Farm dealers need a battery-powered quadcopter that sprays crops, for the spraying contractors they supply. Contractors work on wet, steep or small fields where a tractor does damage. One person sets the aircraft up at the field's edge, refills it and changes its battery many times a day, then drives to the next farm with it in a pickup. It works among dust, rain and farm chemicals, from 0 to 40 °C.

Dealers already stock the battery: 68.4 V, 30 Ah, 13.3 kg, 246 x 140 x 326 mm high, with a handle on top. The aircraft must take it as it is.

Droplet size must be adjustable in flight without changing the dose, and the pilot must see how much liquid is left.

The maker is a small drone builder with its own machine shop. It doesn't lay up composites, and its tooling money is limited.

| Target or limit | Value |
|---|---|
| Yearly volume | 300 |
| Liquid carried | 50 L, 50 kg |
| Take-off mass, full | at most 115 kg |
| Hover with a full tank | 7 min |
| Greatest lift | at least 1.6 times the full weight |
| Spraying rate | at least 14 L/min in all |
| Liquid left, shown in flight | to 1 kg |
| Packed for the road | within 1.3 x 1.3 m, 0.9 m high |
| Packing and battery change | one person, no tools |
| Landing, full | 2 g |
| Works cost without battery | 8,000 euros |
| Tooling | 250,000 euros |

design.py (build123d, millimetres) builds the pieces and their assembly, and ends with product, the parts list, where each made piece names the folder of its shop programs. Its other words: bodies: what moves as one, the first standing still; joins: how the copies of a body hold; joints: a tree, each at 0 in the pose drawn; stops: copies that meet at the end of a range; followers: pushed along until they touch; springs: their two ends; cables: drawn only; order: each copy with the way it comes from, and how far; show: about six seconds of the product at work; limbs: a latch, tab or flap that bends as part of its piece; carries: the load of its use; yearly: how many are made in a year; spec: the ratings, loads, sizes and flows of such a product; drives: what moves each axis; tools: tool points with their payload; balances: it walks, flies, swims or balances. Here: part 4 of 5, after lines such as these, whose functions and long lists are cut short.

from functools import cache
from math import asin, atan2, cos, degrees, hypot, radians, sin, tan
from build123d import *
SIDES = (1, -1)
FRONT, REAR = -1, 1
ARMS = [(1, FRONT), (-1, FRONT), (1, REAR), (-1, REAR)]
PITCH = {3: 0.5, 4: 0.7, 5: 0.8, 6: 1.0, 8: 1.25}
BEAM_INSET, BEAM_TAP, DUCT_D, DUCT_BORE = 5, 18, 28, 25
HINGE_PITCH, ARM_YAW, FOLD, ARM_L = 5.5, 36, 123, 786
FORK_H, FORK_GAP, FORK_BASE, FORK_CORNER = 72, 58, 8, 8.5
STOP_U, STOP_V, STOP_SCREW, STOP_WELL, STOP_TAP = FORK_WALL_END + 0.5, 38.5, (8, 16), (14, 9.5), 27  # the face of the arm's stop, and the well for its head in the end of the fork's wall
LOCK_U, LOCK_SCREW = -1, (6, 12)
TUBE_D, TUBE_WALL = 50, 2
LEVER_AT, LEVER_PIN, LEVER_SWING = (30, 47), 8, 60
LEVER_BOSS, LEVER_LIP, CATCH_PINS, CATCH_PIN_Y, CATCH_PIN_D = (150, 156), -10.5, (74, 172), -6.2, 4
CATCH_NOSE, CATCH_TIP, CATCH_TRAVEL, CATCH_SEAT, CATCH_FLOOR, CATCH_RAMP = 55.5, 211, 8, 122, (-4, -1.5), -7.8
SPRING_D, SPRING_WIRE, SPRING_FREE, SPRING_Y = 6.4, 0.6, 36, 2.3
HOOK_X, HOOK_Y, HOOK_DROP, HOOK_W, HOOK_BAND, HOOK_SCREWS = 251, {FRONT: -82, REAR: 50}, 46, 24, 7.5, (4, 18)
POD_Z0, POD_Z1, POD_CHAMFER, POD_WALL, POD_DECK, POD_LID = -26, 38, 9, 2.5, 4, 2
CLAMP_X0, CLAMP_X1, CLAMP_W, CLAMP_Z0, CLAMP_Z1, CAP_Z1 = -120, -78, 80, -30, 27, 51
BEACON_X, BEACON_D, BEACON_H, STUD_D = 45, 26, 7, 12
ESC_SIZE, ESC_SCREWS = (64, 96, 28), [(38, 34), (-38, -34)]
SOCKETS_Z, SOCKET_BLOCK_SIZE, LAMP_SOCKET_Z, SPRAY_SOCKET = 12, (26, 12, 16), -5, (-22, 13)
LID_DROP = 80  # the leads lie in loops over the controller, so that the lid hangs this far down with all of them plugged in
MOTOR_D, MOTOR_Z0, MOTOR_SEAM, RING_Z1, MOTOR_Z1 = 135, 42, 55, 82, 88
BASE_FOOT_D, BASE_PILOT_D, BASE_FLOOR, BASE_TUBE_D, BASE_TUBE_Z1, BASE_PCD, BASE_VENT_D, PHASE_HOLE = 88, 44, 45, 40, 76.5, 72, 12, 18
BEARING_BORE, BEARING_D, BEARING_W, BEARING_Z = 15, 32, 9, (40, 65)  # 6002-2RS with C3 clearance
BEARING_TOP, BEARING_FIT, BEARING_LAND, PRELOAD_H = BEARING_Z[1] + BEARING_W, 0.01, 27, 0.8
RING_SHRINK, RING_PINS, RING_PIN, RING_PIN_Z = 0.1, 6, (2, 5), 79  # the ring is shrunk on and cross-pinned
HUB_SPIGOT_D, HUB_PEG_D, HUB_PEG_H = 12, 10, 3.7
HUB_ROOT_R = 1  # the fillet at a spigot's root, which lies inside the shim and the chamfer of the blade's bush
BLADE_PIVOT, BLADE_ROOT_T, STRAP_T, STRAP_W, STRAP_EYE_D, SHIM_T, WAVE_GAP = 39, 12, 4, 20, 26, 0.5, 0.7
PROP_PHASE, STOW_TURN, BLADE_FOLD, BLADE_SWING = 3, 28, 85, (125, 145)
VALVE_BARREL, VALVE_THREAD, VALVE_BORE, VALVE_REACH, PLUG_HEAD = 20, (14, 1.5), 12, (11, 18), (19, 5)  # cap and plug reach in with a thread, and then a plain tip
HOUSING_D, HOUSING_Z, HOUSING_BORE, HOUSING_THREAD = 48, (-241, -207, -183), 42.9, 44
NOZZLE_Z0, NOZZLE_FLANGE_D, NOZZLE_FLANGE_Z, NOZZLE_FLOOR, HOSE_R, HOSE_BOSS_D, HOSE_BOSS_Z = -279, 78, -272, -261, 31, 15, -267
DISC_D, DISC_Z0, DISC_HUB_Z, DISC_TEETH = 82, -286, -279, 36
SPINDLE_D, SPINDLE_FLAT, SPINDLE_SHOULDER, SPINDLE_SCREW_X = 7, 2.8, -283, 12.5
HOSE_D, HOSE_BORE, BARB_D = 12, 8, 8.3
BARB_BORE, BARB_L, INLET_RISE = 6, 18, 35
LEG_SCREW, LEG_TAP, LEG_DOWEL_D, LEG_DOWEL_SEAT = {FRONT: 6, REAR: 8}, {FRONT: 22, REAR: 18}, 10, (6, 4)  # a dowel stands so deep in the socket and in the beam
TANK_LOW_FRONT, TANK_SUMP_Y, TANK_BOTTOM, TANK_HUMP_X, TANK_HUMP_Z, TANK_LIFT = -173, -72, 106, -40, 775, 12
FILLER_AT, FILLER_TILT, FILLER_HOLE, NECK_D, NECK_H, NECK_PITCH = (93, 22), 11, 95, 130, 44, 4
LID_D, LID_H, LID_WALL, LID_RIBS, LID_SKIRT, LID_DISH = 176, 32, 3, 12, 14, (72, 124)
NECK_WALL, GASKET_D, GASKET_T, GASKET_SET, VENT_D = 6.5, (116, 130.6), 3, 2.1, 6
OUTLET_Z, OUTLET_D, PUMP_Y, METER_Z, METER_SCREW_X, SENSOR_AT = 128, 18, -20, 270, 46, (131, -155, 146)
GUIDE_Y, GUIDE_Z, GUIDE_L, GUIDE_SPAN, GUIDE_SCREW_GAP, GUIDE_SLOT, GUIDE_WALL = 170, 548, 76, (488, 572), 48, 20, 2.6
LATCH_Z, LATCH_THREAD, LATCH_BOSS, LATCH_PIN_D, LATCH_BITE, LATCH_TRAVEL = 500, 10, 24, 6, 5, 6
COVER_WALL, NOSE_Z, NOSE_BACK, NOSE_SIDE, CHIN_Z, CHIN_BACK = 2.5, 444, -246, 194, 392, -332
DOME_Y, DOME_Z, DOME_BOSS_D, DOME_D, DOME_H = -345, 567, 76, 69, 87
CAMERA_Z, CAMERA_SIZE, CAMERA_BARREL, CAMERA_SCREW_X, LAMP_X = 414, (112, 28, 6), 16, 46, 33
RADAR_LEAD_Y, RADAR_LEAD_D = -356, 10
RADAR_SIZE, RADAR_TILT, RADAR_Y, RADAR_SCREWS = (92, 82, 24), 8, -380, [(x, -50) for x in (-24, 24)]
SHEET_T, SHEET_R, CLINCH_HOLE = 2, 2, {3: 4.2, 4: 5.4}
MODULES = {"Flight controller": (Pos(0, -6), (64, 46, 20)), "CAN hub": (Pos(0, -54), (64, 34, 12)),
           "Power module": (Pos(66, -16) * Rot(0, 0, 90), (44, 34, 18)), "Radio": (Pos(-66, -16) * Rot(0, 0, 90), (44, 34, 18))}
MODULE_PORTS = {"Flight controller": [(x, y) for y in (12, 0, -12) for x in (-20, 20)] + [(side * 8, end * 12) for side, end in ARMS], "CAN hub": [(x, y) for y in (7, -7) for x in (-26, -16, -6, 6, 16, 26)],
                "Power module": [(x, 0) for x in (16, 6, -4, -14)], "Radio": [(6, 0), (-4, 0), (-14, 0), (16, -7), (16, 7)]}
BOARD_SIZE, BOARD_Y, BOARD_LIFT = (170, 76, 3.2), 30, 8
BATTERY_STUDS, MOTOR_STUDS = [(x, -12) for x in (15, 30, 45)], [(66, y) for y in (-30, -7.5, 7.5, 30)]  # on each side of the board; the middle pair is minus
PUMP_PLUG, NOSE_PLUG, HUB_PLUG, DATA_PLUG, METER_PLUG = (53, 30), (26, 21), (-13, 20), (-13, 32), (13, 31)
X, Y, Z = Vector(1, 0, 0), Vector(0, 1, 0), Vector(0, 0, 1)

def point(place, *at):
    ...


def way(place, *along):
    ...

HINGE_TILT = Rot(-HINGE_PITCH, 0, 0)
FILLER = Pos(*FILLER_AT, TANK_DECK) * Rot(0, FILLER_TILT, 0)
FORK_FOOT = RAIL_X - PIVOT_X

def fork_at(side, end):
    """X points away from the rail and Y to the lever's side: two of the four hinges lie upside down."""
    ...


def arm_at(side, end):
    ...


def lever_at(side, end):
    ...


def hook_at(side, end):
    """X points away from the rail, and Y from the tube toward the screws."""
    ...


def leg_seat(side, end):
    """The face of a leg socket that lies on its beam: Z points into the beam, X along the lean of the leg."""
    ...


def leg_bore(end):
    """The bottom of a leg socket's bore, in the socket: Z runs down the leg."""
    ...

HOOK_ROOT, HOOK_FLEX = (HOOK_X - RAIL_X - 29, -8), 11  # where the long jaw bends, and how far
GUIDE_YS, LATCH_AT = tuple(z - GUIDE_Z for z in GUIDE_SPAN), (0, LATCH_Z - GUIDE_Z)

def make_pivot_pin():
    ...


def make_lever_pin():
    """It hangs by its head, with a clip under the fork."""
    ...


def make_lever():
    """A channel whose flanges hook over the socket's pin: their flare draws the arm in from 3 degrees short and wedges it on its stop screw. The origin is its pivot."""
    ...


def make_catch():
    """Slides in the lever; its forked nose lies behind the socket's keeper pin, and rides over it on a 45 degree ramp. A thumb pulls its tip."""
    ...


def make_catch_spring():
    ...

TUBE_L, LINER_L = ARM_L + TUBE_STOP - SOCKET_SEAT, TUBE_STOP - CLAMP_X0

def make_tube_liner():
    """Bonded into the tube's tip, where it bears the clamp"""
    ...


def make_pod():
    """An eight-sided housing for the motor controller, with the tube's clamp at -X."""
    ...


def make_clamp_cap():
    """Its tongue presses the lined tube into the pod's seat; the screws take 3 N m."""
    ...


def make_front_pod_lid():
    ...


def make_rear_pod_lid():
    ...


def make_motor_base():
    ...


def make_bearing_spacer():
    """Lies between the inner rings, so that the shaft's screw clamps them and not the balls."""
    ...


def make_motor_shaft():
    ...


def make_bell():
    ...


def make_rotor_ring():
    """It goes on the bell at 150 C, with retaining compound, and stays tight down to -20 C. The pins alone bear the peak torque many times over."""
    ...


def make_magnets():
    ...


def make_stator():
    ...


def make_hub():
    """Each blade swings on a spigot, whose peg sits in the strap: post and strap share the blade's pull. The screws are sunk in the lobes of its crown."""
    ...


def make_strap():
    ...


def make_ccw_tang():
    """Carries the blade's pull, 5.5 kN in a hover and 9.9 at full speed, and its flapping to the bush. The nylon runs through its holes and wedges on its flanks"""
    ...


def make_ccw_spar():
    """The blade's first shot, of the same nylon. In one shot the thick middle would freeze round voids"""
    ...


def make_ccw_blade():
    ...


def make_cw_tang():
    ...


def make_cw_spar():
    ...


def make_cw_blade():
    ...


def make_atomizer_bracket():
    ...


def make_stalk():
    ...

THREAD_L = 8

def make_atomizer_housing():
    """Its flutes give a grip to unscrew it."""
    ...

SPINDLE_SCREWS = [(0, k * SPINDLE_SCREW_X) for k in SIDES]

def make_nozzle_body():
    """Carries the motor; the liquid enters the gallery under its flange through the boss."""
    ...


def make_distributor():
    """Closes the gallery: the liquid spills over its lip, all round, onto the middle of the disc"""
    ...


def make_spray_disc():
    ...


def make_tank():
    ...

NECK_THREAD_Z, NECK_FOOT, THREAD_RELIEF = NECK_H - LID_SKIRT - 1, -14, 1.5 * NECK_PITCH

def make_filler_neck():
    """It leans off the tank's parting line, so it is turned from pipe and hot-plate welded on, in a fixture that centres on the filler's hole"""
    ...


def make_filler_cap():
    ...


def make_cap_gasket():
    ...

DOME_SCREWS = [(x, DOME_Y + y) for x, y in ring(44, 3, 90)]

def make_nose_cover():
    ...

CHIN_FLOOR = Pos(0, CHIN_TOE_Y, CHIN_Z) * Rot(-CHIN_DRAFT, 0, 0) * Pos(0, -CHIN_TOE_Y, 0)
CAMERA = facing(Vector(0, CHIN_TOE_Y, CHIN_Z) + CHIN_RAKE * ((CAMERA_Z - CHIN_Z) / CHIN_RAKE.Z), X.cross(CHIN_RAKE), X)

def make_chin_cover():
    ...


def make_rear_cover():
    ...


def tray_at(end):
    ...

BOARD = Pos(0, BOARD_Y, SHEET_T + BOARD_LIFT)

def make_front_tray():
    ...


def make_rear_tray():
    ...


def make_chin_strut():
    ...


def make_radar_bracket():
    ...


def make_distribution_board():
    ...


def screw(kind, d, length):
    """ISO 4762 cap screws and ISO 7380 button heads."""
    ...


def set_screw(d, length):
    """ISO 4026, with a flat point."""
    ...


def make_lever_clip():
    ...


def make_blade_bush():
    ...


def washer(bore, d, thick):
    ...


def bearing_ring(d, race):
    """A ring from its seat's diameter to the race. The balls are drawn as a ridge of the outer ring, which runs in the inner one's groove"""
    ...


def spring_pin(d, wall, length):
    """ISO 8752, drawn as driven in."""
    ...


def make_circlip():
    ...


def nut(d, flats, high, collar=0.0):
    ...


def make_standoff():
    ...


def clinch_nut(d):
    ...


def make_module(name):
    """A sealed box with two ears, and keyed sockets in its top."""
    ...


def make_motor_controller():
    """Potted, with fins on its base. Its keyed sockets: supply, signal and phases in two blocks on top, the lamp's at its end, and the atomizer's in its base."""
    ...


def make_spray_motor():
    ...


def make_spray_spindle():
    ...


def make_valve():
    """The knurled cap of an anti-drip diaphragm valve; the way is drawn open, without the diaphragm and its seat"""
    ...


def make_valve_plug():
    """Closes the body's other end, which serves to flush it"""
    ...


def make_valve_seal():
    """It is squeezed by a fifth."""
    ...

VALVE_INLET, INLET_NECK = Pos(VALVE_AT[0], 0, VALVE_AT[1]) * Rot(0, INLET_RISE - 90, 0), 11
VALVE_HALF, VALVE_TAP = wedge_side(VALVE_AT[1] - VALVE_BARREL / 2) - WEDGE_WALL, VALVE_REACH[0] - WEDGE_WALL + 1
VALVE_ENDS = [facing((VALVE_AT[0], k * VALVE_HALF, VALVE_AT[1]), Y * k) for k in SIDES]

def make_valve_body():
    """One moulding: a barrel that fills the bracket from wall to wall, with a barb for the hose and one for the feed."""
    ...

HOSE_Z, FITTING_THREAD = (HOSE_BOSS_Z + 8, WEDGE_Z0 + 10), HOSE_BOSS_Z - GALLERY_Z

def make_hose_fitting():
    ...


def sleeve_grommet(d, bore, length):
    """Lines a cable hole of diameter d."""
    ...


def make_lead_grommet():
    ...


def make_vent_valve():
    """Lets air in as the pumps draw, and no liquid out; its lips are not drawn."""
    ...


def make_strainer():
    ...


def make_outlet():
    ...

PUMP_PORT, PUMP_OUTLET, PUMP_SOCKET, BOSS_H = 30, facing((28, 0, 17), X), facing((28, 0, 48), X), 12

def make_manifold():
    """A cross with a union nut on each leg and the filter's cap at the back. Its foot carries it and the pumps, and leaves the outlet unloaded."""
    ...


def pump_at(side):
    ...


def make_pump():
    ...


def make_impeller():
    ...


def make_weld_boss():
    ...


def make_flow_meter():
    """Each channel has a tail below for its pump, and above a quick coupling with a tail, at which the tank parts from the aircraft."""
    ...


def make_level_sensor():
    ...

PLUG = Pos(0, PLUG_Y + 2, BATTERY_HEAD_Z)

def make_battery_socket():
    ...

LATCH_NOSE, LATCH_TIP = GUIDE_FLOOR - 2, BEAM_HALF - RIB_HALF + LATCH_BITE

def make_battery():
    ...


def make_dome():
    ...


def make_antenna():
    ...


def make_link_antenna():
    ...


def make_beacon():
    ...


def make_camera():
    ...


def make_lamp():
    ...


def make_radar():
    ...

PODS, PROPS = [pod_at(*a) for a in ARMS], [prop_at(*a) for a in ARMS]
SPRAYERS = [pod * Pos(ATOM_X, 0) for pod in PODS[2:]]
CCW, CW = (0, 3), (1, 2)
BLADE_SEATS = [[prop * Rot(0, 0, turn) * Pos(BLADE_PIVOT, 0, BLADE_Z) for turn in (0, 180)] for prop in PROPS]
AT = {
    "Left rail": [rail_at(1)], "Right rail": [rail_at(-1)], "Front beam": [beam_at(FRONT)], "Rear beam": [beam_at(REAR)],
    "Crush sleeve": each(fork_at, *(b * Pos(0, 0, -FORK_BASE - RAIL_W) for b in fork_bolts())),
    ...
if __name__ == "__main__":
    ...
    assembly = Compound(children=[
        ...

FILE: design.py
        *[at * make_tube_liner() for at in AT["Tube liner"]],  # Tube liner
        *[at * screw("ISO7380", 5, 20) for at in AT["Root screw"]],  # Root screw
        *[at * screw("ISO4762", *STOP_SCREW) for at in AT["Stop screw"]],  # Stop screw
        *[at * set_screw(*LOCK_SCREW) for at in AT["Lock screw"]],  # Lock screw
        *[at * make_pivot_pin() for at in AT["Pivot pin"]],  # Pivot pin
        *[at * washer(6.4, 18, 1.6) for at in AT["Pivot washer"]],  # Pivot washer
        *[at * screw("ISO7380", 6, 12) for at in AT["Pivot screw"]],  # Pivot screw
        *[at * make_lever() for at in AT["Lever"]],  # Lever
        *[at * make_lever_pin() for at in AT["Lever pin"]],  # Lever pin
        *[at * make_lever_clip() for at in AT["Lever clip"]],  # Lever clip
        *[at * make_catch() for at in AT["Catch"]],  # Catch
        *[at * make_catch_spring() for at in AT["Catch spring"]],  # Catch spring
        *[at * spring_pin(CATCH_PIN_D, 0.8, 36) for at in AT["Catch pin"]],  # Catch pin
        *[at * make_pod() for at in AT["Pod"]],  # Pod
        *[at * make_clamp_cap() for at in AT["Clamp cap"]],  # Clamp cap
        *[at * screw("ISO4762", 5, 25) for at in AT["Clamp screw"]],  # Clamp screw
        *[at * screw("ISO7380", 5, 10) for at in AT["Pod screw"]],  # Pod screw
        *[at * make_front_pod_lid() for at in AT["Front pod lid"]],  # Front pod lid
        *[at * make_rear_pod_lid() for at in AT["Rear pod lid"]],  # Rear pod lid
        *[at * screw("ISO7380", 4, 10) for at in AT["Lid screw"]],  # Lid screw
        *[at * make_beacon() for at in AT["Beacon"]],  # Beacon
        *[at * nut(12, 18, 6) for at in AT["Beacon nut"]],  # Beacon nut
        *[at * make_motor_controller() for at in AT["Motor controller"]],  # Motor controller
        *[at * screw("ISO7380", 4, 8) for at in AT["Controller screw"]],  # Controller screw
        *[at * make_motor_base() for at in AT["Motor base"]],  # Motor base
        *[at * screw("ISO4762", 5, 10) for at in AT["Motor screw"]],  # Motor screw
        *[at * make_stator() for at in AT["Stator"]],  # Stator
        *[at * sleeve_grommet(PHASE_HOLE, 15.5, POD_DECK + BASE_FLOOR - POD_Z1) for at in AT["Phase grommet"]],  # Phase grommet
        *[at * make_circlip() for at in AT["Circlip"]],  # Circlip
        *[at * make_bearing_spacer() for at in AT["Bearing spacer"]],  # Bearing spacer
        *[at * washer(BEARING_LAND, BEARING_D - 0.4, PRELOAD_H) for at in AT["Preload spring"]],  # Preload spring
        *[at * bearing_ring(BEARING_D, 20.5) for at in AT["Bearing outer"]],  # Bearing outer
        *[at * bearing_ring(BEARING_BORE, 20.4) for at in AT["Bearing inner"]],  # Bearing inner
        *[at * make_motor_shaft() for at in AT["Motor shaft"]],  # Motor shaft
        *[at * make_bell() for at in AT["Bell"]],  # Bell
        *[at * make_rotor_ring() for at in AT["Rotor ring"]],  # Rotor ring
        *[at * spring_pin(RING_PIN[0], 0.4, RING_PIN[1]) for at in AT["Ring pin"]],  # Ring pin
        *[at * make_magnets() for at in AT["Magnets"]],  # Magnets
        *[at * washer(6.4, 18, 1.6) for at in AT["Shaft washer"]],  # Shaft washer
        *[at * screw("ISO7380", 6, 12) for at in AT["Shaft screw"]],  # Shaft screw
        *[at * make_hub() for at in AT["Hub"]],  # Hub
        *[at * screw("ISO4762", 4, 14) for at in AT["Hub screw"]],  # Hub screw
        *[at * washer(HUB_SPIGOT_D + 2 * HUB_ROOT_R, 24, SHIM_T) for at in AT["Blade shim"]],  # Blade shim
        *[at * washer(12.5, 24, WAVE_GAP) for at in AT["Wave washer"]],  # Wave washer
        *[at * make_ccw_blade() for at in AT["CCW blade"]],  # CCW blade
        *[at * make_cw_blade() for at in AT["CW blade"]],  # CW blade
        *[at * make_ccw_spar() for at in AT["CCW spar"]],  # CCW spar
        *[at * make_cw_spar() for at in AT["CW spar"]],  # CW spar
        *[at * make_ccw_tang() for at in AT["CCW tang"]],  # CCW tang
        *[at * make_cw_tang() for at in AT["CW tang"]],  # CW tang
        *[at * make_blade_bush() for at in AT["Blade bush"]],  # Blade bush
        *[at * make_strap() for at in AT["Strap"]],  # Strap
        *[at * washer(6.4, 12, 1.6) for at in AT["Blade washer"]],  # Blade washer
        *[at * screw("ISO7380", 6, 25) for at in AT["Blade screw"]],  # Blade screw
        *[at * make_atomizer_bracket() for at in AT["Atomizer bracket"]],  # Atomizer bracket
        *[at * screw("ISO7380", 4, 10) for at in AT["Bracket screw"]],  # Bracket screw
        *[at * clinch_nut(4) for at in AT["Bracket nut"]],  # Bracket nut
        *[at * make_valve() for at in AT["Valve"]],  # Valve
        *[at * make_valve_plug() for at in AT["Valve plug"]],  # Valve plug
        *[at * make_valve_seal() for at in AT["Valve seal"]],  # Valve seal
        *[at * make_valve_body() for at in AT["Valve body"]],  # Valve body
        *[at * make_stalk() for at in AT["Stalk"]],  # Stalk
        *[at * make_atomizer_housing() for at in AT["Atomizer housing"]],  # Atomizer housing
        *[at * make_nozzle_body() for at in AT["Nozzle body"]],  # Nozzle body
        *[at * make_spray_motor() for at in AT["Spray motor"]],  # Spray motor
        *[at * make_spray_spindle() for at in AT["Spray spindle"]],  # Spray spindle
        *[at * screw("ISO4762", 3, 8) for at in AT["Spray motor screw"]],  # Spray motor screw
        *[at * make_spray_disc() for at in AT["Spray disc"]],  # Spray disc
        *[at * nut(5, 8, 4.7, 1.5) for at in AT["Disc nut"]],  # Disc nut
        *[at * make_distributor() for at in AT["Distributor"]],  # Distributor
        *[at * make_hose_fitting() for at in AT["Hose fitting"]],  # Hose fitting
        *[at * washer(HOSE_BORE, HOSE_D, HOSE_Z[1] - HOSE_Z[0]) for at in AT["Feed hose"]],  # Feed hose
        *[at * make_tank() for at in AT["Tank"]],  # Tank
        *[at * make_filler_neck() for at in AT["Filler neck"]],  # Filler neck
        *[at * make_filler_cap() for at in AT["Filler cap"]],  # Filler cap
        *[at * make_cap_gasket() for at in AT["Cap gasket"]],  # Cap gasket
        *[at * make_vent_valve() for at in AT["Vent valve"]],  # Vent valve
        *[at * make_strainer() for at in AT["Strainer"]],  # Strainer
        *[at * make_outlet() for at in AT["Outlet"]],  # Outlet
        *[at * make_manifold() for at in AT["Manifold"]],  # Manifold
        *[at * make_pump() for at in AT["Pump"]],  # Pump
        *[at * make_impeller() for at in AT["Impeller"]],  # Impeller
        *[at * make_weld_boss() for at in AT["Weld boss"]],  # Weld boss
        *[at * screw("ISO4762", 5, 12) for at in AT["Manifold screw"]],  # Manifold screw
        *[at * make_flow_meter() for at in AT["Flow meter"]],  # Flow meter
        *[at * screw("ISO4762", 5, 10) for at in AT["Meter screw"]],  # Meter screw
        *[at * make_level_sensor() for at in AT["Level sensor"]],  # Level sensor
        *[at * make_front_tray() for at in AT["Front tray"]],  # Front tray
        *[at * make_rear_tray() for at in AT["Rear tray"]],  # Rear tray
        *[at * screw("ISO7380", 4, 8) for at in AT["Tray screw"]],  # Tray screw
        *[at * make_module("Flight controller") for at in AT["Flight controller"]],  # Flight controller
        *[at * make_module("CAN hub") for at in AT["CAN hub"]],  # CAN hub
        *[at * make_module("Power module") for at in AT["Power module"]],  # Power module
        *[at * make_module("Radio") for at in AT["Radio"]],  # Radio
        *[at * screw("ISO7380", 3, 8) for at in AT["Module screw"]],  # Module screw
        *[at * clinch_nut(3) for at in AT["Module nut"]],  # Module nut
        *[at * make_lead_grommet() for at in AT["Lead grommet"]],  # Lead grommet
        *[at * make_standoff() for at in AT["Standoff"]],  # Standoff
        *[at * make_distribution_board() for at in AT["Distribution board"]],  # Distribution board
        *[at * screw("ISO7380", 3, 8) for at in AT["Board screw"]],  # Board screw
        *[at * make_battery_socket() for at in AT["Battery socket"]],  # Battery socket
        *[at * screw("ISO7380", 4, 12) for at in AT["Socket screw"]],  # Socket screw
        *[at * make_battery() for at in AT["Battery"]],  # Battery

        *[at * make_chin_strut() for at in AT["Chin strut"]],  # Chin strut
        *[at * screw("ISO7380", 4, 8) for at in AT["Strut screw"]],  # Strut screw
        *[at * make_chin_cover() for at in AT["Chin cover"]],  # Chin cover
        *[at * clinch_nut(4) for at in AT["Chin nut"]],  # Chin nut
        *[at * screw("ISO7380", 4, 10) for at in AT["Chin screw"]],  # Chin screw
        *[at * make_radar_bracket() for at in AT["Radar bracket"]],  # Radar bracket
        *[at * make_radar() for at in AT["Radar"]],  # Radar
        *[at * screw("ISO7380", 4, 8) for at in AT["Radar screw"]],  # Radar screw
        *[at * sleeve_grommet(RADAR_LEAD_D, 5, COVER_WALL + 2 * SHEET_T) for at in AT["Radar grommet"]],  # Radar grommet
        *[at * make_camera() for at in AT["Camera"]],  # Camera
        *[at * make_lamp() for at in AT["Lamp"]],  # Lamp
        *[at * screw("ISO7380", 3, 6) for at in AT["Camera screw"]],  # Camera screw
        *[at * make_link_antenna() for at in AT["Link antenna"]],  # Link antenna
        *[at * make_nose_cover() for at in AT["Nose cover"]],  # Nose cover
        *[at * screw("ISO7380", 4, 8) for at in AT["Nose side screw"]],  # Nose side screw
        *[at * screw("ISO7380", 4, 12) for at in AT["Nose top screw"]],  # Nose top screw
        *[at * clinch_nut(4) for at in AT["Nose nut"]],  # Nose nut
        *[at * make_dome() for at in AT["Dome"]],  # Dome
        *[at * screw("ISO7380", 3, 8) for at in AT["Dome screw"]],  # Dome screw
        *[at * make_rear_cover() for at in AT["Rear cover"]],  # Rear cover
        *[at * screw("ISO7380", 4, 8) for at in AT["Rear cover screw"]],  # Rear cover screw
        *[at * clinch_nut(4) for at in AT["Rear cover nut"]],  # Rear cover nut
        *[at * make_antenna() for at in AT["Antenna"]],  # Antenna
        *[at * nut(12, 18, 6) for at in AT["Antenna nut"]],  # Antenna nut
    ])


def copies(*names):
    return [f"{name}-{k + 1}" for name in names for k in range(len(AT[name]))]


def share(k, *names, among=4):
    """The copies that belong to the k-th of several like groups."""
    return [c for name in names for c in copies(name)[k * len(AT[name]) // among:(k + 1) * len(AT[name]) // among]]


def blades(k, piece="blade"):
    return share(CCW.index(k), f"CCW {piece}", among=2) if k in CCW else share(CW.index(k), f"CW {piece}", among=2)


def xyz(v):
    return [round(c, 4) for c in v]


def made(folder, material, finish, **more):
    return {"folder": folder, "material": material, "finish": finish, **more}


def unit(name, finish, material, grams, *threads, **more):
    return {"bought": name, "finish": finish, "material": material, "grams": grams, **({"threads": list(threads)} if threads else {}), **more}


def thread(male, d, start, end, pitch=None):
    return {"male": male, "d": d, "pitch": pitch or PITCH[d], "from": xyz(start), "to": xyz(end)}


def taps(d, points, z0, z1):
    return [thread(False, d, (*p, z0), (*p, z1)) for p in points]


ALLOY, SHEET, NYLON = "aluminium 6061-T6", "aluminium 5052-H32", "PA6-GF30"
BLACK, COAL, PAINT, PLASTIC, GREY, WHITE = "#1c1c1d anodised aluminium", "#2e2e30 anodised aluminium", "#1c1c1d paint", "#1e1e1f plastic", "#a9a9ab plastic", "#f2f2f2 plastic"
SPRAY_MOTOR = "sealed brushless atomizer motor with controller and plug, 100 V 500 W"
PUMP = "impeller pump with brushless motor and controller, 100 V 120 W, 12000 rpm, 8 L/min at 2 bar"
VALVE = "anti-drip diaphragm valve, opens at 0.5 bar, with two hose tails, a screw cap and a flushing plug"
VALVE_SPIGOT = thread(True, VALVE_THREAD[0], (0, 0, -VALVE_REACH[0]), (0, 0, 0), VALVE_THREAD[1])
LATCH = "stainless index plunger M10 x 1 with rest position, 6 mm pin"
MOTOR_KIT = "frameless outrunner motor kit 122 x 24, 36 slots 42 poles, 80 rpm/V, 100 V 4.6 kW, 10 kW peak"
STUD_THREAD = thread(True, STUD_D, (0, 0, 0), (0, 0, -12), 1)
CAMERA_BAR = "camera bar with two LED lamps, 12 V 12 W"

PIECES = {
    "Left rail": made("left_rail", ALLOY, COAL), "Right rail": made("right_rail", ALLOY, COAL),
    "Front beam": made("front_beam", ALLOY, BLACK), "Rear beam": made("rear_beam", ALLOY, BLACK), "Crush sleeve": made("crush_sleeve", ALLOY, "aluminium"),
    "Fork": made("fork", ALLOY, BLACK), "Socket": made("socket", ALLOY, BLACK), "Bush": made("bush", "phosphor bronze", "bronze"),
    "Pivot pin": made("pivot_pin", "stainless steel 420", "stainless steel"), "Lever pin": made("lever_pin", "stainless steel 420", "stainless steel"),
    "Lever": made("lever", ALLOY, COAL), "Catch": made("catch", NYLON, PLASTIC),
    "Catch spring": made("catch_spring", "stainless steel 304", "stainless steel"),
    "Front leg socket": made("front_leg_socket", ALLOY, BLACK), "Rear leg socket": made("rear_leg_socket", ALLOY, BLACK),
    "Left landing loop": made("left_landing_loop", ALLOY, PAINT), "Right landing loop": made("right_landing_loop", ALLOY, PAINT),
    "Tank retainer": made("tank_retainer", SHEET, BLACK), "Tube liner": made("tube_liner", ALLOY, BLACK),
    "Arm hook": made("arm_hook", "PA6", PLASTIC), "Saddle": made("saddle", NYLON, PLASTIC),
    "Battery guide": made("battery_guide", NYLON, PLASTIC, threads=[thread(False, LATCH_THREAD, (*LATCH_AT, 0), (*LATCH_AT, LATCH_BOSS), 1)]),
    "Pod": made("pod", ALLOY, BLACK), "Clamp cap": made("clamp_cap", ALLOY, BLACK),
    "Front pod lid": made("front_pod_lid", SHEET, BLACK), "Rear pod lid": made("rear_pod_lid", SHEET, BLACK),
    "Motor base": made("motor_base", ALLOY, BLACK), "Motor shaft": made("motor_shaft", "stainless steel 303", "stainless steel"), "Bell": made("bell", ALLOY, BLACK),
    "Bearing spacer": made("bearing_spacer", ALLOY, "aluminium"),
    "Rotor ring": made("rotor_ring", "mild steel S235", PAINT), "Hub": made("hub", "aluminium 7075-T6", BLACK), "Strap": made("strap", "aluminium 7075-T6", COAL),
    "CCW blade": made("ccw_blade", NYLON, "#2c2c2d plastic"), "CW blade": made("cw_blade", NYLON, "#2c2c2d plastic"),
    "CCW spar": made("ccw_spar", NYLON, "#2c2c2d plastic"), "CW spar": made("cw_spar", NYLON, "#2c2c2d plastic"),
    "CCW tang": made("ccw_tang", "aluminium 7075-T6", COAL), "CW tang": made("cw_tang", "aluminium 7075-T6", COAL),
    "Atomizer bracket": made("atomizer_bracket", NYLON, PLASTIC), "Stalk": made("stalk", ALLOY, BLACK), "Atomizer housing": made("atomizer_housing", ALLOY, BLACK, threads=[thread(False, HOUSING_THREAD, (0, 0, HOUSING_Z[0]), (0, 0, HOUSING_Z[0] + THREAD_L + 2), 1)]),
    "Nozzle body": made("nozzle_body", ALLOY, BLACK, threads=[thread(True, HOUSING_THREAD, (0, 0, HOUSING_Z[0] + 2), (0, 0, HOUSING_Z[0] + THREAD_L), 1)]),
    "Distributor": made("distributor", ALLOY, BLACK), "Spray disc": made("spray_disc", "acetal (POM)", PLASTIC),
    "Tank": made("tank", "HDPE", WHITE), "Filler neck": made("filler_neck", "HDPE", WHITE, threads=[thread(True, NECK_D, (0, 0, NECK_H - 2), (0, 0, NECK_THREAD_Z), NECK_PITCH)]),
    "Filler cap": made("filler_cap", "HDPE", "#2a2a2b plastic", threads=[thread(False, NECK_D, (0, 0, -LID_SKIRT), (0, 0, GASKET_SET), NECK_PITCH)]),
    "Cap gasket": made("cap_gasket", "foam", "black rubber"),
    "Nose cover": made("nose_cover", "ASA", GREY), "Chin cover": made("chin_cover", "ASA", GREY), "Rear cover": made("rear_cover", "ASA", GREY),
    "Front tray": made("front_tray", SHEET, "aluminium"), "Rear tray": made("rear_tray", SHEET, "aluminium"),
    "Chin strut": made("chin_strut", SHEET, "aluminium"), "Radar bracket": made("radar_bracket", SHEET, BLACK),
    "Distribution board": made("distribution_board", "FR4", "green"),

    "Arm tube": unit(f"carbon fibre tube {TUBE_D} x {TUBE_D - 2 * TUBE_WALL} x {TUBE_L}, drilled, with a glass ply at both ends", "#2b2b2c plastic", "carbon fibre", 325),
    "Stator": unit(MOTOR_KIT, "copper", "electrical steel M270-35A", 1085), "Magnets": unit(MOTOR_KIT, "steel", "NdFeB", 198),
    "Motor controller": unit("potted field-oriented motor controller with fins, 100 V 120 A, 200 A peak, CAN and PWM inputs, with a 12 V lamp outlet and a 10 A fused, switched atomizer outlet", BLACK, ALLOY, 350, *taps(4, ESC_SCREWS, 0, 8)),
    "Spray motor": unit(SPRAY_MOTOR, "aluminium", ALLOY, 130, *taps(3, SPINDLE_SCREWS, NOZZLE_FLOOR, NOZZLE_FLOOR + 6)),
    "Spray spindle": unit(SPRAY_MOTOR, "stainless steel", "stainless steel 316", 15, thread(True, 5, (0, 0, DISC_Z0 - 7), (0, 0, SPINDLE_SHOULDER - 1))),
    "Valve body": unit(VALVE, PLASTIC, "PP", 9, *(thread(False, VALVE_THREAD[0], end.position, point(end, 0, 0, -VALVE_TAP), VALVE_THREAD[1]) for end in VALVE_ENDS)),
    "Valve": unit(VALVE, PLASTIC, "PP", 16, VALVE_SPIGOT), "Valve plug": unit(VALVE, PLASTIC, "PP", 4, VALVE_SPIGOT), "Valve seal": unit("O-ring 9.5 x 1.5", "black rubber", "rubber FKM", 0.1),
    "Hose fitting": unit("anodised aluminium hose tail M8 x 1 for 8 mm hose", BLACK, ALLOY, 4, thread(True, 8, (0, 0, 0), (0, 0, -FITTING_THREAD), 1)),
    "Feed hose": unit("polyurethane hose 12 x 8", "#e6ecec plastic", "TPU", 14, tube=HOSE_D),
    "Strainer": unit(f"filler strainer basket {FILLER_HOLE} mm", PLASTIC, "PP", 35),
    "Outlet": unit("spin-weld tank outlet M24", WHITE, "HDPE", 6, thread(True, 24, (0, 0, 22), (0, 0, 6), 1.5)),
    "Manifold": unit("pump manifold with foot, union nuts, O-rings and self-closing suction filter", PLASTIC, "PP-GF30", 180, thread(False, 24, (0, TANK_SUMP_Y - PUMP_Y + 8, 0), (0, TANK_SUMP_Y - PUMP_Y + 22, 0), 1.5),
                     *(thread(False, 30, (k * PUMP_PORT, 0, 0), (k * (PUMP_PORT - 12), 0, 0), 2) for k in SIDES)),
    "Pump": unit(PUMP, PLASTIC, "PP-GF30", 340, thread(True, 30, (0, 0, -12), (0, 0, 0), 2)), "Impeller": unit(PUMP, PLASTIC, "PPS-GF40", 40),
    "Weld boss": unit("spin-weld boss with M5 insert", WHITE, "HDPE", 4, thread(False, 5, (0, 0, BOSS_H), (0, 0, 2))),
    "Flow meter": unit("twin impeller flow meter with quick couplings, 12 V, CAN, 2 x 8 L/min", PLASTIC, "PP-GF30", 135), "Level sensor": unit("spin-weld capacitive level sensor 5 V", WHITE, "HDPE", 8),
    "Load cell": unit("button load cell 50 kg, 5 V", PLASTIC, ALLOY, 40),
    "Flight controller": unit("flight controller with damped IMU, barometer, RTK receiver and four isolated motor ports (CAN and PWM), 5 V 4 W", COAL, ALLOY, 110), "CAN hub": unit("CAN hub with isolated ports, load cell and level inputs, 12 V 1 W", PLASTIC, "PC-ABS", 45),
    "Power module": unit("power module 100 V to 12 V 5 A and 5 V 3 A", COAL, ALLOY, 70), "Radio": unit("control and video radio 12 V 6 W", COAL, ALLOY, 60),
    "Battery socket": unit("floating six-blade battery socket with lugged links, 100 V 300 A, 600 A peak, and four data pins on a lead", PLASTIC, "PBT-GF30 V0", 95),
    "Battery": unit("lithium battery pack 18S 68.4 V 30 Ah, 78.3 V full, with BMS on CAN, thermistors, fuse and switch", "#6d6b69 plastic", "PC-ABS V0", 13300),
    "Dome": unit("satellite antenna and compass 5 V", "#4a4a4b plastic", "ASA", 130, *taps(3, [(x, y - DOME_Y) for x, y in DOME_SCREWS], 0, 8)),
    "Antenna": unit("helical RTK antenna 5 V, M12 stud", "#b4b4b6 plastic", "ASA", 35, STUD_THREAD), "Beacon": unit("LED navigation lamp 12 V 1 W, M12 stud", "#b4b4b6 plastic", "PC", 8, STUD_THREAD),
    "Camera": unit(CAMERA_BAR, PLASTIC, "PC", 50, *taps(3, [(k * CAMERA_SCREW_X, 0) for k in SIDES], 0, 5)), "Lamp": unit(CAMERA_BAR, "#e8f0f0 plastic", "PC", 3),
    "Radar": unit("obstacle radar 24 GHz, 12 V 3 W", PLASTIC, "PC", 170, *taps(4, RADAR_SCREWS, 0, 9)),
    "Arm grommet": unit("sleeve grommet 28 x 25 x 12", "black rubber", "rubber EPDM", 2), "Radar grommet": unit("sleeve grommet 10 x 5 x 6.5", "black rubber", "rubber EPDM", 0.5),
    **{name: unit("sleeve grommet 28 x 25 x 4", "black rubber", "rubber EPDM", 0.7) for name in ("Beam grommet", "Duct grommet")},
    "Power grommet": unit("sleeve grommet 21 x 19 x 4", "black rubber", "rubber EPDM", 0.4), "Signal grommet": unit("sleeve grommet 16 x 14 x 4", "black rubber", "rubber EPDM", 0.3),
    "Phase grommet": unit("sleeve grommet 18 x 15.5 x 11", "black rubber", "rubber EPDM", 1), "Lead grommet": unit("split grommet 8 x 5 for 2 mm sheet", "black rubber", "rubber EPDM", 0.3),
    "Vent valve": unit("duckbill vent valve for a 6 mm hole", "black rubber", "rubber FKM", 0.3),
    "Hinge guard": unit("sleeve grommet 39 x 36 x 10", "black rubber", "rubber EPDM", 2.5), "Link antenna": unit("self-adhesive 2.4 and 5.8 GHz antenna with coax", PLASTIC, "PC", 4),
    "Latch body": unit(LATCH, "stainless steel", "stainless steel 303", 16, thread(True, LATCH_THREAD, (0, 0, 0), (0, 0, LATCH_NOSE), 1)), "Latch pin": unit(LATCH, PLASTIC, "stainless steel 303", 13),
    "Blade bush": unit("solid CuSn8 bronze bush 12 x 16 x 12, greased", "bronze", "phosphor bronze", 9), "Leg dowel": unit("ISO 13337 light spring pin 10 x 10", "stainless steel", "stainless spring steel 301", 2.2),
    "Blade shim": unit("PTFE thrust washer 14 x 24 x 0.5", PLASTIC, "PTFE", 0.4),
    # The wave springs are drawn as plain rings of their fitted height
    "Preload spring": unit("wave spring washer 27 x 31.6 x 0.35, 2.5 free, 100 N at 0.8", "stainless steel", "stainless spring steel 301", 0.6, flexible=True),
    "Wave washer": unit("wave spring washer 12.5 x 24 x 0.3, 1.6 free, 100 N at 0.7", "stainless steel", "stainless spring steel 301", 0.8, flexible=True),
    "Circlip": unit("DIN 472 circlip 32 x 1.2", "stainless steel", "stainless spring steel 301", 2.2, flexible=True),
    "Hook pin": unit("ISO 8742 grooved pin 6 x 55", "stainless steel", "stainless steel 420", 12), "Keeper pin": unit("ISO 8742 grooved pin 4 x 20", "stainless steel", "stainless steel 420", 2),
    "Lock screw": unit("set screw M6 x 12 with brass tip", "blackened steel", "stainless steel 304", 1.8, thread(True, LOCK_SCREW[0], (0, 0, 0), (0, 0, 1 - LOCK_SCREW[1]))),
    "Ring pin": unit("ISO 8752 spring pin 2 x 5", "blackened steel", "stainless spring steel 301", 0.06),
    "Catch pin": unit("ISO 8752 spring pin 4 x 36", "stainless steel", "stainless spring steel 301", 2.2), "Foot pin": unit("ISO 8752 spring pin 8 x 12", "stainless steel", "stainless spring steel 301", 2.8),
    **{name: unit("DIN 9021 washer M6", "stainless steel", "stainless steel 304", 2.8) for name in ("Pivot washer", "Shaft washer")},
    "Leg nut": {"bought": "ISO7040 M5", "finish": "blackened steel"}, "Disc nut": {"bought": "ISO7040 M5", "finish": "stainless steel"},
    "Bracket nut": {"bought": "CLINCH M4", "finish": "stainless steel"}, "Beacon nut": {"bought": "ISO4035 M12x1", "finish": "stainless steel"},
    "Antenna nut": {"bought": "ISO4035 M12x1", "finish": "stainless steel"}, "Blade washer": {"bought": "ISO7089 M6", "finish": "stainless steel"},
    "Module nut": {"bought": "CLINCH M3", "finish": "stainless steel"}, "Nose nut": {"bought": "CLINCH M4", "finish": "stainless steel"},
    "Chin nut": {"bought": "CLINCH M4", "finish": "stainless steel"}, "Rear cover nut": {"bought": "CLINCH M4", "finish": "stainless steel"},
    "Standoff": {"bought": "STANDOFF M3x10", "finish": "stainless steel"}, "Bearing outer": {"bought": "BEARING 6002"},
    "Bearing inner": {"bought": "BEARING 6002"}, "Fork screw": {"bought": "ISO4762 M6x50", "finish": "blackened steel"},
    "Front leg screw": {"bought": "ISO4762 M6x75", "finish": "blackened steel"}, "Rear leg screw": {"bought": "ISO4762 M8x20", "finish": "blackened steel"},
    "Leg bolt": {"bought": "ISO4762 M5x50", "finish": "blackened steel"}, "Hook screw": {"bought": "ISO7380 M4x12", "finish": "blackened steel"},
    "Front cell screw": {"bought": "ISO7380 M4x12", "finish": "stainless steel"}, "Rear cell screw": {"bought": "ISO4762 M4x50", "finish": "blackened steel"},
    "Guide screw": {"bought": "ISO7380 M4x8", "finish": "stainless steel"}, "Pivot screw": {"bought": "ISO7380 M6x12", "finish": "stainless steel"},
    "Clamp screw": {"bought": "ISO4762 M5x25", "finish": "blackened steel"}, "Lid screw": {"bought": "ISO7380 M4x10", "finish": "blackened steel"},
    "Controller screw": {"bought": "ISO7380 M4x8", "finish": "blackened steel"}, "Motor screw": {"bought": "ISO4762 M5x10", "finish": "stainless steel"},
    "Shaft screw": {"bought": "ISO7380 M6x12", "finish": "stainless steel"}, "Hub screw": {"bought": "ISO4762 M4x14", "finish": "blackened steel"},
    "Blade screw": {"bought": "ISO7380 M6x25", "finish": "stainless steel"}, "Bracket screw": {"bought": "ISO7380 M4x10", "finish": "stainless steel"},
    "Spray motor screw": {"bought": "ISO4762 M3x8", "finish": "stainless steel"}, "Meter screw": {"bought": "ISO4762 M5x10", "finish": "stainless steel"},
    "Tray screw": {"bought": "ISO7380 M4x8", "finish": "stainless steel"}, "Module screw": {"bought": "ISO7380 M3x8", "finish": "stainless steel"},
    "Board screw": {"bought": "ISO7380 M3x8", "finish": "stainless steel"}, "Socket screw": {"bought": "ISO7380 M4x12", "finish": "stainless steel"},
    "Strut screw": {"bought": "ISO7380 M4x8", "finish": "stainless steel"}, "Chin screw": {"bought": "ISO7380 M4x10", "finish": "blackened steel"},
    "Radar screw": {"bought": "ISO7380 M4x8", "finish": "blackened steel"}, "Camera screw": {"bought": "ISO7380 M3x6", "finish": "stainless steel"},
    "Nose side screw": {"bought": "ISO7380 M4x8", "finish": "stainless steel"}, "Nose top screw": {"bought": "ISO7380 M4x12", "finish": "stainless steel"},
    "Dome screw": {"bought": "ISO7380 M3x8", "finish": "stainless steel"}, "Rear cover screw": {"bought": "ISO7380 M4x8", "finish": "stainless steel"},
    "Stop screw": {"bought": "ISO4762 M8x16", "finish": "zinc steel"}, "Lever clip": {"bought": "DIN6799 6", "finish": "stainless steel"},
    "Root screw": {"bought": "ISO7380 M5x20", "finish": "blackened steel"}, "Pod screw": {"bought": "ISO7380 M5x10", "finish": "blackened steel"},
    "Retainer screw": {"bought": "ISO7380 M4x8", "finish": "blackened steel"}, "Manifold screw": {"bought": "ISO4762 M5x12", "finish": "stainless steel"},
}

ARM_NAMES = ["front left", "front right", "rear left", "rear right"]
bodies, joins, joints, stops, springs, limbs, followers, drives, order = {"frame": ["Left rail-1"]}, [], [], [], [], [], [], [], []


def joint(name, kind, parent, place, along=(0, 0, 1), **more):
    joints.append({"name": name, "type": kind, "on": parent, "moves": name, "at": xyz(place.position), "axis": xyz(way(place, *along)), **more})


def put(names, along=None, travel=40, **more):
    return {"put": names, **({"from": xyz(along), "travel": travel} if along is not None else {}), **more}


def axially(*names, travel=30, k=None, among=4, back=False):
    """Each copy comes in along its own Z."""
    chosen = [c for name in names for c in (copies(name) if k is None else share(k, name, among=among))]
    return [put([c], way(AT[c.rpartition("-")[0]][int(c.rpartition("-")[2]) - 1], 0, 0, -1 if back else 1), travel) for c in chosen]


def group(name, steps, along, travel):
    return [{"group": name, "steps": steps}, put(["@" + name], along, travel)]


# Every screw in a metal thread is fitted with medium threadlocker, which is not listed as a join
# The frame, the landing gear and what is screwed to the rails. The fork screws are drawn up to 7 N m, which their crush sleeves bear.
order += [put(["Left rail-1"]), *(put([c], -X) for k in (0, 2) for c in share(k, "Crush sleeve", "Beam grommet")), put(copies("Front beam", "Rear beam"), -X)]
order += group("right rail", [put(["Right rail-1"]), *(put([c], X) for k in (1, 3) for c in share(k, "Crush sleeve", "Beam grommet"))], -X, 40)
for k, (side, end) in enumerate(ARMS):
    order += [put(share(k, "Fork"), X * side), *axially("Foot pin", "Arm grommet", "Fork screw", k=k, travel=70), *axially("Stop screw", k=k), put(share(k, "Arm hook"), X * side), *axially("Hook screw", k=k)]
    joins += [[c, "Left rail-1" if side > 0 else "Right rail-1", "press"] for c in share(k, "Foot pin", "Beam grommet")] + [[c, *share(k, "Fork"), "press"] for c in share(k, "Foot pin", "Arm grommet")]
order += axially("Power grommet", "Signal grommet", "Duct grommet", travel=10) + axially("Leg dowel", travel=15, back=True)
joins += [[c, "Rear beam-1", "press"] for c in copies("Duct grommet")] + [[c, "Front beam-1", "press"] for c in share(1, "Signal grommet", among=2) + copies("Leg dowel")]
for k, (side, name) in enumerate(zip(SIDES, ("Left", "Right"))):
    joins += [[c, f"{name} rail-1", "press"] for c in share(k, "Power grommet", among=2) + share(k, "Signal grommet")]
    sockets = [put([f"{word} leg socket-{k + 1}"], way(leg_seat(side, end) * leg_bore(end), 0, 0, -1), 60) for word, end in (("Front", FRONT), ("Rear", REAR))]
    bolts = [s for j in (k, k + 2) for s in axially("Leg bolt", k=j, travel=60) + axially("Leg nut", k=j)]
    joins += [[c, f"Front leg socket-{k + 1}", "press"] for c in share(k, "Leg dowel", among=2)]
    order += [{"group": f"{name.lower()} gear", "steps": [put([f"{name} landing loop-1"]), *sockets, *bolts]}, put([f"@{name.lower()} gear"], path=[xyz(way(HINGE_TILT, 0, LEG_DOWEL_SEAT[0] + 1, 0)), [0, 18, -90]])]
order += axially("Front leg screw", "Rear leg screw", travel=80) + axially("Saddle", "Load cell") + axially("Front cell screw", "Rear cell screw", travel=60) + axially("Battery guide", "Guide screw", travel=50)
order += [put(share(k, "Latch body", "Latch pin", among=2), X * side, 50) for k, side in enumerate(SIDES)]

# Trays and electronics
for sheet, inserts in (("Front tray", ("Nose nut", "Module nut")), ("Rear tray", ("Rear cover nut", "Standoff", "Lead grommet")), ("Chin strut", ("Chin nut",))):
    fitted = [step for name in inserts for step in axially(name, travel=12, back=name == "Standoff")]
    order += group(sheet.lower(), [put(copies(sheet)), *fitted], way(AT[sheet][0], 0, 0, 1), 30)
    joins += [[c, f"{sheet}-1", "press"] for c in copies(*inserts)]
order += axially("Tray screw", *MODULES, "Module screw", "Battery socket", "Socket screw", "Distribution board", "Board screw", "Strut screw")

for k, ((side, end), name) in enumerate(zip(ARMS, ARM_NAMES)):
    arm, lever, catch, rotor = (f"{name} {part}" for part in ("arm", "lever", "catch", "rotor"))
    one = lambda piece: share(k, piece)[0]
    along, out, up = way(arm_at(side, end), 1, 0, 0), way(arm_at(side, end), 0, 1, 0), way(PODS[k], 0, 0, 1)
    lid = f"{'Front' if end == FRONT else 'Rear'} pod lid-{k % 2 + 1}"
    bodies[arm] = [lid, *share(k, "Socket", "Bush", "Hook pin", "Keeper pin", "Arm tube", "Pod", "Clamp cap", "Clamp screw", "Lid screw", "Motor controller", "Controller screw", "Motor base", "Motor screw", "Stator")]
    bodies[arm] += share(k, "Bearing outer", "Preload spring", "Circlip", "Phase grommet", "Hinge guard", "Tube liner", "Root screw", "Pod screw")
    bodies[lever], bodies[catch] = share(k, "Lever", "Catch pin", "Catch spring"), share(k, "Catch")
    bodies[rotor] = share(k, "Motor shaft", "Bell", "Rotor ring", "Ring pin", "Magnets", "Bearing inner", "Bearing spacer", "Shaft washer", "Shaft screw", "Hub", "Hub screw", "Blade shim", "Wave washer", "Strap", "Blade washer", "Blade screw")
    joins += [[c, one("Socket"), "press"] for c in share(k, "Bush", "Hook pin", "Keeper pin", "Hinge guard")] + [[c, one("Lever"), "press"] for c in share(k, "Catch pin")]
    joins += [[share(k, "Bearing outer")[1], one("Motor base"), "press"]] + [[c, one("Motor shaft"), "press"] for c in share(k, "Bearing inner", "Bell")]
    joins += [[one("Lever clip"), one("Lever pin"), "snap"], [one("Phase grommet"), one("Pod"), "press"], [one("Circlip"), one("Motor base"), "snap"],
              [one("Arm tube"), one("Socket"), "glue"], [one("Tube liner"), one("Arm tube"), "glue"], [one("Clamp cap"), one("Arm tube"), "clamp"],
              [one("Stator"), one("Motor base"), "glue"], [one("Rotor ring"), one("Bell"), "press"], [one("Magnets"), one("Rotor ring"), "glue"]]
    joins += [[c, one(piece), "press"] for c in share(k, "Ring pin") for piece in ("Rotor ring", "Bell")]

    # To fold: pull the catch, swing the lever out, lay the blades together, and swing the arm into its hook. The front arms go first.
    unlatched = {catch: CATCH_TRAVEL, lever: LEVER_SWING}
    stowed = {rotor: -side * end * STOW_TURN, f"{name} blade 1": BLADE_FOLD, f"{name} blade 2": -BLADE_FOLD}
    ahead = {} if end == FRONT else {**next(j["after"] for j in joints if j["name"] == f"{ARM_NAMES[k - 2]} arm"), f"{ARM_NAMES[k - 2]} arm": FOLD}
    joint(arm, "hinge", "frame", arm_at(side, end), (0, 0, -1), range=[0, FOLD], after={**ahead, **unlatched, **stowed}, holds_by=[one("Hook pin"), one("Lever")])
    joint(lever, "hinge", "frame", lever_at(side, end), range=[0, LEVER_SWING], after={catch: CATCH_TRAVEL}, holds_by=[one("Catch"), one("Keeper pin")])
    joint(catch, "slide", lever, lever_at(side, end), (1, 0, 0), range=[0, CATCH_TRAVEL])
    joint(rotor, "hinge", arm, PROPS[k] * Pos(0, 0, MOTOR_SEAM))
    stops += [{"joint": arm, "at": 0, "between": [one("Socket"), one("Stop screw")]}, *({"joint": catch, "at": at, "between": [one("Catch"), one("Lever")]} for at in (0, CATCH_TRAVEL))]
    springs.append({"copy": one("Catch spring"), "from": [catch, xyz(point(lever_at(side, end), CATCH_SEAT, SPRING_Y, 0))], "to": [lever, xyz(point(lever_at(side, end), LEVER_BOSS[0], SPRING_Y, 0))]})
    limbs.append({"name": f"{name} hook", "of": one("Arm hook"), "box": [[0, -TUBE_D, -HOOK_W], [2 * TUBE_D + 10, HOOK_ROOT[1], HOOK_W]],
                  "at": xyz(point(hook_at(side, end), *HOOK_ROOT, 0)), "axis": xyz(way(hook_at(side, end), 0, 0, -1)), "range": [0, HOOK_FLEX]})
    followers.append({"joint": f"{name} hook", "between": [f"{name} hook", one("Arm tube")], "toward": -1})
    drives.append({"joint": rotor, "by": [one("Stator"), one("Magnets")], "rated": 12.5, "peak": 22, "speed": 4300 * 6})
    for j, (blade, spar, tang, bush) in enumerate(zip(blades(k), blades(k, "spar"), blades(k, "tang"), share(k, "Blade bush"))):
        bodies[f"{name} blade {j + 1}"] = [blade, spar, tang, bush]
        joins += [[blade, spar, "overmould"], [blade, tang, "overmould"], [bush, tang, "press"]]
        joint(f"{name} blade {j + 1}", "hinge", rotor, BLADE_SEATS[k][j], range=[-BLADE_SWING[k in CW], BLADE_SWING[k in CCW]], holds_by=[share(k, "Wave washer")[j], tang])

    # The motor is built before it goes on its pod, with C3 bearings, and its bell is balanced to G2.5. Pod and socket go on the tube, and the arm into its fork.
    # The lines are drawn through while the pod is open, and plugged into the controller while its lid hangs under the pod.
    outer, inner = share(k, "Bearing outer"), share(k, "Bearing inner")
    bell = [put([one("Bell")]), put([one("Motor shaft")], up, 60), put([one("Rotor ring")], -up), *axially("Ring pin", k=k, travel=10)]
    motor = [put([one("Motor base")]), put([outer[1], inner[1]], -up, 50), put([one("Bearing spacer")], -up), put([outer[0], inner[0]], -up), put([one("Preload spring")], -up), put([one("Circlip")], -up), put([one("Stator")], up),
             *group(f"{name} bell", [*bell, put([one("Magnets")], -up)], up, 60), *axially("Shaft washer", "Shaft screw", k=k)]
    under, sprayer = [put([lid])], []
    if end == REAR:
        j, disc = k - 2, f"{name} disc"
        own = lambda *pieces: share(j, *pieces, among=2)
        bodies[arm] += own("Atomizer bracket", "Bracket screw", "Bracket nut", "Valve body", "Valve", "Valve plug", "Valve seal", "Stalk", "Atomizer housing", "Nozzle body", "Distributor", "Spray motor", "Spray motor screw", "Hose fitting", "Feed hose")
        bodies[disc] = own("Spray spindle", "Spray disc", "Disc nut")
        joins += [[*own("Stalk", "Atomizer bracket"), "glue"], [*own("Stalk", "Atomizer housing"), "glue"], [*own("Distributor", "Nozzle body"), "glue"],
                  [*own("Feed hose", "Hose fitting"), "press"], [*own("Feed hose", "Valve body"), "press"]]
        joint(disc, "hinge", arm, SPRAYERS[j] * Pos(0, 0, NOZZLE_FLOOR))
        drives.append({"joint": disc, "by": own("Spray motor", "Spray spindle"), "rated": 0.3, "peak": 0.4, "speed": 12000 * 6})
        nozzle = [put(own("Nozzle body")), put(own("Distributor"), -up), put(own("Spray motor", "Spray spindle"), up, 70), *axially("Spray motor screw", k=j, among=2), put(own("Spray disc"), -up), *axially("Disc nut", k=j, among=2),
                  put(own("Atomizer housing"), up), put(own("Stalk"), up), *axially("Hose fitting", "Feed hose", k=j, among=2)]
        joins += [[c, lid, "press"] for c in own("Bracket nut")]
        under += axially("Bracket nut", k=j, among=2, travel=10)

        # With the lid shut, the hose hangs out of it and is clipped on the bare valve. The atomizer's lead is plugged in through the lid, and its bracket goes up over the valve.
        wedge = [put(own("Atomizer bracket")), *group(f"{name} nozzle", nozzle, -up, 30)]
        sprayer = [put(own("Valve body"), way(PODS[k] * VALVE_INLET, 0, 0, -1), BARB_L), *group(f"{name} atomizer", wedge, -up, 50), *axially("Bracket screw", k=j, among=2)]
        for piece, seal in zip(("Valve", "Valve plug"), own("Valve seal")):
            out_of_valve = way(AT[piece][j], 0, 0, 1)
            sprayer += group(f"{name} {piece.lower()}", [put(own(piece)), put([seal], -out_of_valve, 6)], out_of_valve, 25)
    else:
        bodies[arm] += share(k, "Beacon", "Beacon nut", among=2)
        under += axially("Beacon", "Beacon nut", k=k, among=2)
    under += axially("Motor controller", "Controller screw", k=k)
    pod = [put([one("Pod")]), *group(f"{name} motor", motor, up, 30), *axially("Motor screw", "Phase grommet", k=k, travel=80)]
    tube = group(f"{name} tube", [put([one("Arm tube")]), *axially("Tube liner", k=k, travel=50)], along, 100)
    steps = [put([one("Socket")]), *axially("Bush", "Hook pin", "Keeper pin", k=k, travel=60), *axially("Hinge guard", k=k, travel=90), *tube,
             *group(f"{name} pod", pod, along, 60), *axially("Root screw", "Pod screw", "Clamp cap", "Clamp screw", k=k, travel=40)]
    order += group(arm, steps, along, 120) + axially("Pivot pin", "Pivot washer", "Pivot screw", k=k, travel=80) + group(f"{name} lid", under, -up, LID_DROP) + axially("Lid screw", k=k) + sprayer
    swing = {"at": xyz(lever_at(side, end).position), "axis": xyz(way(lever_at(side, end), 0, 0, 1)), "angle": LEVER_SWING}
    order += [put([one("Catch")], along, 20), put([one("Catch spring")], out), put([one("Lever")], out, 50, turn=swing), *axially("Lever pin", "Catch pin", k=k, travel=80)]
    order += [put([one("Lever clip")], -X, 12), *axially("Lock screw", k=k)]

# The tank with its pumps, then the covers, the propellers, whose blades are paired by their moment, and the battery
for k, (side, name) in enumerate(zip(SIDES, ("left pump", "right pump"))):
    bodies[name] = [f"Impeller-{k + 1}"]
    joint(name, "hinge", "frame", pump_at(side) * Pos(0, 0, 40))
    drives.append({"joint": name, "by": [f"Pump-{k + 1}", f"Impeller-{k + 1}"], "rated": 0.08, "peak": 0.12, "speed": 12000 * 6})
bodies["cap"], bodies["battery"] = copies("Filler cap", "Cap gasket", "Vent valve"), ["Battery-1"]
joint("cap", "screw", "frame", AT["Filler cap"][0], range=[0, 1260], pitch=NECK_PITCH, comes_out=True)
LATCHES = dict(zip(("left latch", "right latch"), AT["Latch pin"]))
for (name, place), pin in zip(LATCHES.items(), copies("Latch pin")):
    bodies[name] = [pin]
    joint(name, "slide", "frame", place, (0, 0, -1), range=[0, LATCH_TRAVEL])
joint("battery", "slide", "frame", Pos(0, GUIDE_Y, GUIDE_Z), range=[0, 330], comes_out=True, after=dict.fromkeys(LATCHES, LATCH_TRAVEL), holds_by=["Latch pin-1", "Battery-1"])
joins += [[c, "Filler cap-1", "press"] for c in copies("Cap gasket", "Vent valve")]
joins += [[c, "Camera-1", "glue"] for c in copies("Lamp")]  # the lamps come sealed into the bought camera bar
joins += [[c, "Chin cover-1", "glue"] for c in copies("Link antenna")]
# The tank hangs between the rails on its load cells. It lifts out once its retainers are slid back, its two hoses uncoupled and its four leads unplugged.
joins += [[c, "Tank-1", "weld"] for c in copies("Filler neck", "Outlet", "Weld boss", "Level sensor")] + [["Tank-1", c, "rests"] for c in copies("Load cell")] + [["Strainer-1", "Tank-1", "rests"]]
tank = [put(["Tank-1"]), *axially("Filler neck", "Outlet", "Weld boss", "Level sensor"), put(["Strainer-1"], way(Rot(0, FILLER_TILT / 2, 0), 0, 0, 1), 120), put(["Manifold-1"], Vector(0, 1, 0), 20),
        *axially("Manifold screw", travel=15), *(put([f"Pump-{k + 1}", f"Impeller-{k + 1}"], X * side, 20) for k, side in enumerate(SIDES))]
order += group("tank", tank, Z, 700) + axially("Flow meter", "Meter screw") + [put([c], X * side) for c, side in zip(copies("Tank retainer"), SIDES)] + axially("Retainer screw")
order += group("cap", [put(["Filler cap-1"]), *axially("Cap gasket", back=True), *axially("Vent valve")], way(FILLER, 0, 0, 1), 40)
order += group("chin", [put(["Chin cover-1"]), put(copies("Camera", "Lamp"), way(CAMERA, 0, 0, 1)), *axially("Camera screw", "Link antenna", travel=12)], way(CHIN_FLOOR, 0, -1, 0), 90)
order += [put(["Radar bracket-1"], -Z), *axially("Chin screw", "Radar grommet", travel=15), *axially("Radar", "Radar screw")]
joins.append(["Radar grommet-1", "Radar bracket-1", "press"])
order += group("nose", [put(["Nose cover-1"]), *axially("Dome", "Dome screw")], Z, 400) + axially("Nose side screw", "Nose top screw")
order += group("tail", [put(["Rear cover-1"]), *axially("Antenna", "Antenna nut", travel=15)], Z, 150) + axially("Rear cover screw")
for k in range(4):
    up = way(PODS[k], 0, 0, 1)
    order += axially("Hub", "Hub screw", "Blade shim", k=k)
    for blade, spar, tang, bush in zip(blades(k), blades(k, "spar"), blades(k, "tang"), share(k, "Blade bush")):
        order += group(f"bushed {blade}", [put([spar, tang]), put([blade], up, 20), put([bush], up, 15)], up, 40)
    order += axially("Wave washer", "Strap", "Blade washer", "Blade screw", k=k)
order.append(put(["Battery-1"], Z, 350, aside={c: xyz(X * side * LATCH_TRAVEL) for c, side in zip(copies("Latch pin"), SIDES)}))

# Supply rails. The pack gives 68.4 V, and 78.3 V when full; every unit on it is rated 100 V. The board's 1,320 uF hold a drop of the whole 600 A to 90 V, and its shunt clamp
# opens between 81 and 92 V and takes 90 A by 94 V. The controllers brake with 20 A each at most, and stop braking within 0.1 ms above 84 V. The board's fuses break 1,500 A at 350 V DC.
#   68.4 V, 240 A in a loaded hover and 600 A at the peak: battery (own switch, fuse and BMS) > socket > six 16 mm2 links > distribution board
#   68.4 V, 60 A each and 145 A at the controller's limit: board > two 16 mm2 leads through each arm > motor controller
#   87 A each and 185 A at the peak: motor controller > three 16 mm2 phase leads > stator (no encoder, no brake)
#   68.4 V, 7 A each: 10 A fused outlet in the rear motor controller's base > four-core lead with the speed command, coiled in the stalk > atomizer motor
#   68.4 V, 1.8 A each: board, 3.15 A fuse > four-core lead with CAN > pump
#   68.4 V, 1 A: board, 3.15 A fuse > left rail > power module
#   12 V, 0.1 A each: front motor controller's lamp outlet > navigation lamp
#   12 V, 5 A: power module > radio > camera and lamps; power module > CAN hub > radar, and through the board > flow meter
#   5 V, 3 A: power module > flight controller > dome and both RTK antennas; CAN hub > load cells and level sensor
# Signals: both link antennas > radio > flight controller
#   motors: an isolated port of the flight controller for each > five-core lead of its own, with a CAN pair and a PWM throttle line that backs it up > motor controller
#   spraying: flight controller > CAN hub, isolated port > trunk in the right rail > board > pumps and flow meter
#   battery: BMS (cells, temperatures, current, warnings; told that it is airborne, it neither trips nor obeys its switch) > data pins of the socket > board > four more cores of the trunk > CAN hub, isolated port
# The board is coated, its plugs are sealed and latched, and each lug on it wears a rubber boot.
# The leads' lugs, boots and plugs, their ties and the hose clips are not drawn
# There is no stop button: the controllers stop on a disarm command or when both their lines are silent, and on the ground the battery's switch cuts all rails.
POWER_D, CORE_D, BUS_D, SIGNAL_D, COAX_D = 7, 5, 4, 3, 2
HOSE_LANE, POWER_LANE, BUS_LANE = -12, -9.6, (-2, -15.3)  # off the middle of the arm; all lines pass the pivot on the inside of the fold, where they go slack
RED, DARK, CLEAR_HOSE = "#b02018 plastic", "black rubber", "#e6ecec plastic"
BACK, AHEAD, STUD_Z, LUG_L = tray_at(REAR), tray_at(FRONT), 10, 18
cables = []


def via(place, *corners, side=1, body="frame"):
    return [(body, point(place, side * x, y, z)) for x, y, z in corners]


def cable(d, finish, *runs):
    """Runs from corner to corner, with a bend of more than three diameters at each."""
    corners = [c for run in runs for c in run]
    ways = [(b - a).normalized() for (_, a), (_, b) in zip(corners, corners[1:])]
    through = [(*corners[0], ways[0])]
    for (body, corner), come, go in zip(corners[1:], ways, ways[1:]):
        reach = max(3.1 * d * tan(radians(come.get_angle(go)) / 2), 1)
        through += [(body, corner - come * reach, come), (body, corner + go * reach, go)]
    cables.append({"d": d, "finish": finish, "through": [[body, xyz(at), xyz(along)] for body, at, along in [*through, (*corners[-1], ways[-1])]]})


def plug(name, port, rise):
    """Out of a module's socket, and up."""
    place, size = MODULES[name]
    return via(AHEAD * place * Pos(*MODULE_PORTS[name][port], SHEET_T + size[2]), (0, 0, -3), (0, 0, rise))


def board_plug(at, side, rise):
    return via(BACK * BOARD * Pos(0, 0, BOARD_SIZE[2]), (*at, 0), (*at, rise), side=side)


def stud(at, side, lug=False):
    """A motor's lug points straight out from the board's end."""
    return via(BACK * BOARD * Pos(0, 0, BOARD_SIZE[2] + STUD_Z), (*at, 0), *[(at[0] + LUG_L, at[1], 0)] * lug, side=side)


def down_arm(k, duct, lane, *turns):
    """Out of the fork's foot, past the pivot, and along the tube, in which the bundle makes a quarter turn."""
    (side, end), body = ARMS[k], f"{ARM_NAMES[k]} arm"
    root = via(fork_at(side, end), (FORK_FOOT + FORK_BASE + 2, duct[0] - BEAM_INSET, duct[1])) + via(arm_at(side, end), *turns)
    twist = [via(arm_at(side, end) * Rot(side * end * angle, 0, 0), (u, *lane), body=body) for u, angle in ((30, 0), (200, 30), (370, 60), (540, 90))]
    return root + sum(twist, [])


def supply_loop(entry, x, reach, socket):
    """Out of the tube's upper half, round the -Y side of the pod, and into a socket."""
    y, z = entry
    return [(CLAMP_X0, y, z), (x, y, z), (x + (y + reach) / tan(radians(50)), -reach, SOCKETS_Z), (socket[0], -reach, SOCKETS_Z), (socket[0], socket[1] + 3, SOCKETS_Z)]


for side, colour in zip(SIDES, (RED, DARK)):
    for x, y in BATTERY_STUDS:
        cable(POWER_D, colour, via(PLUG, (0.8 * x, 7, -6), side=side), stud((x, y), side))

cable(SIGNAL_D, DARK, via(PLUG, (0, 7, -6), (0, 26, -6)), via(BACK * BOARD, (0, -8, 30)), board_plug(DATA_PLUG, 1, 27)[::-1])
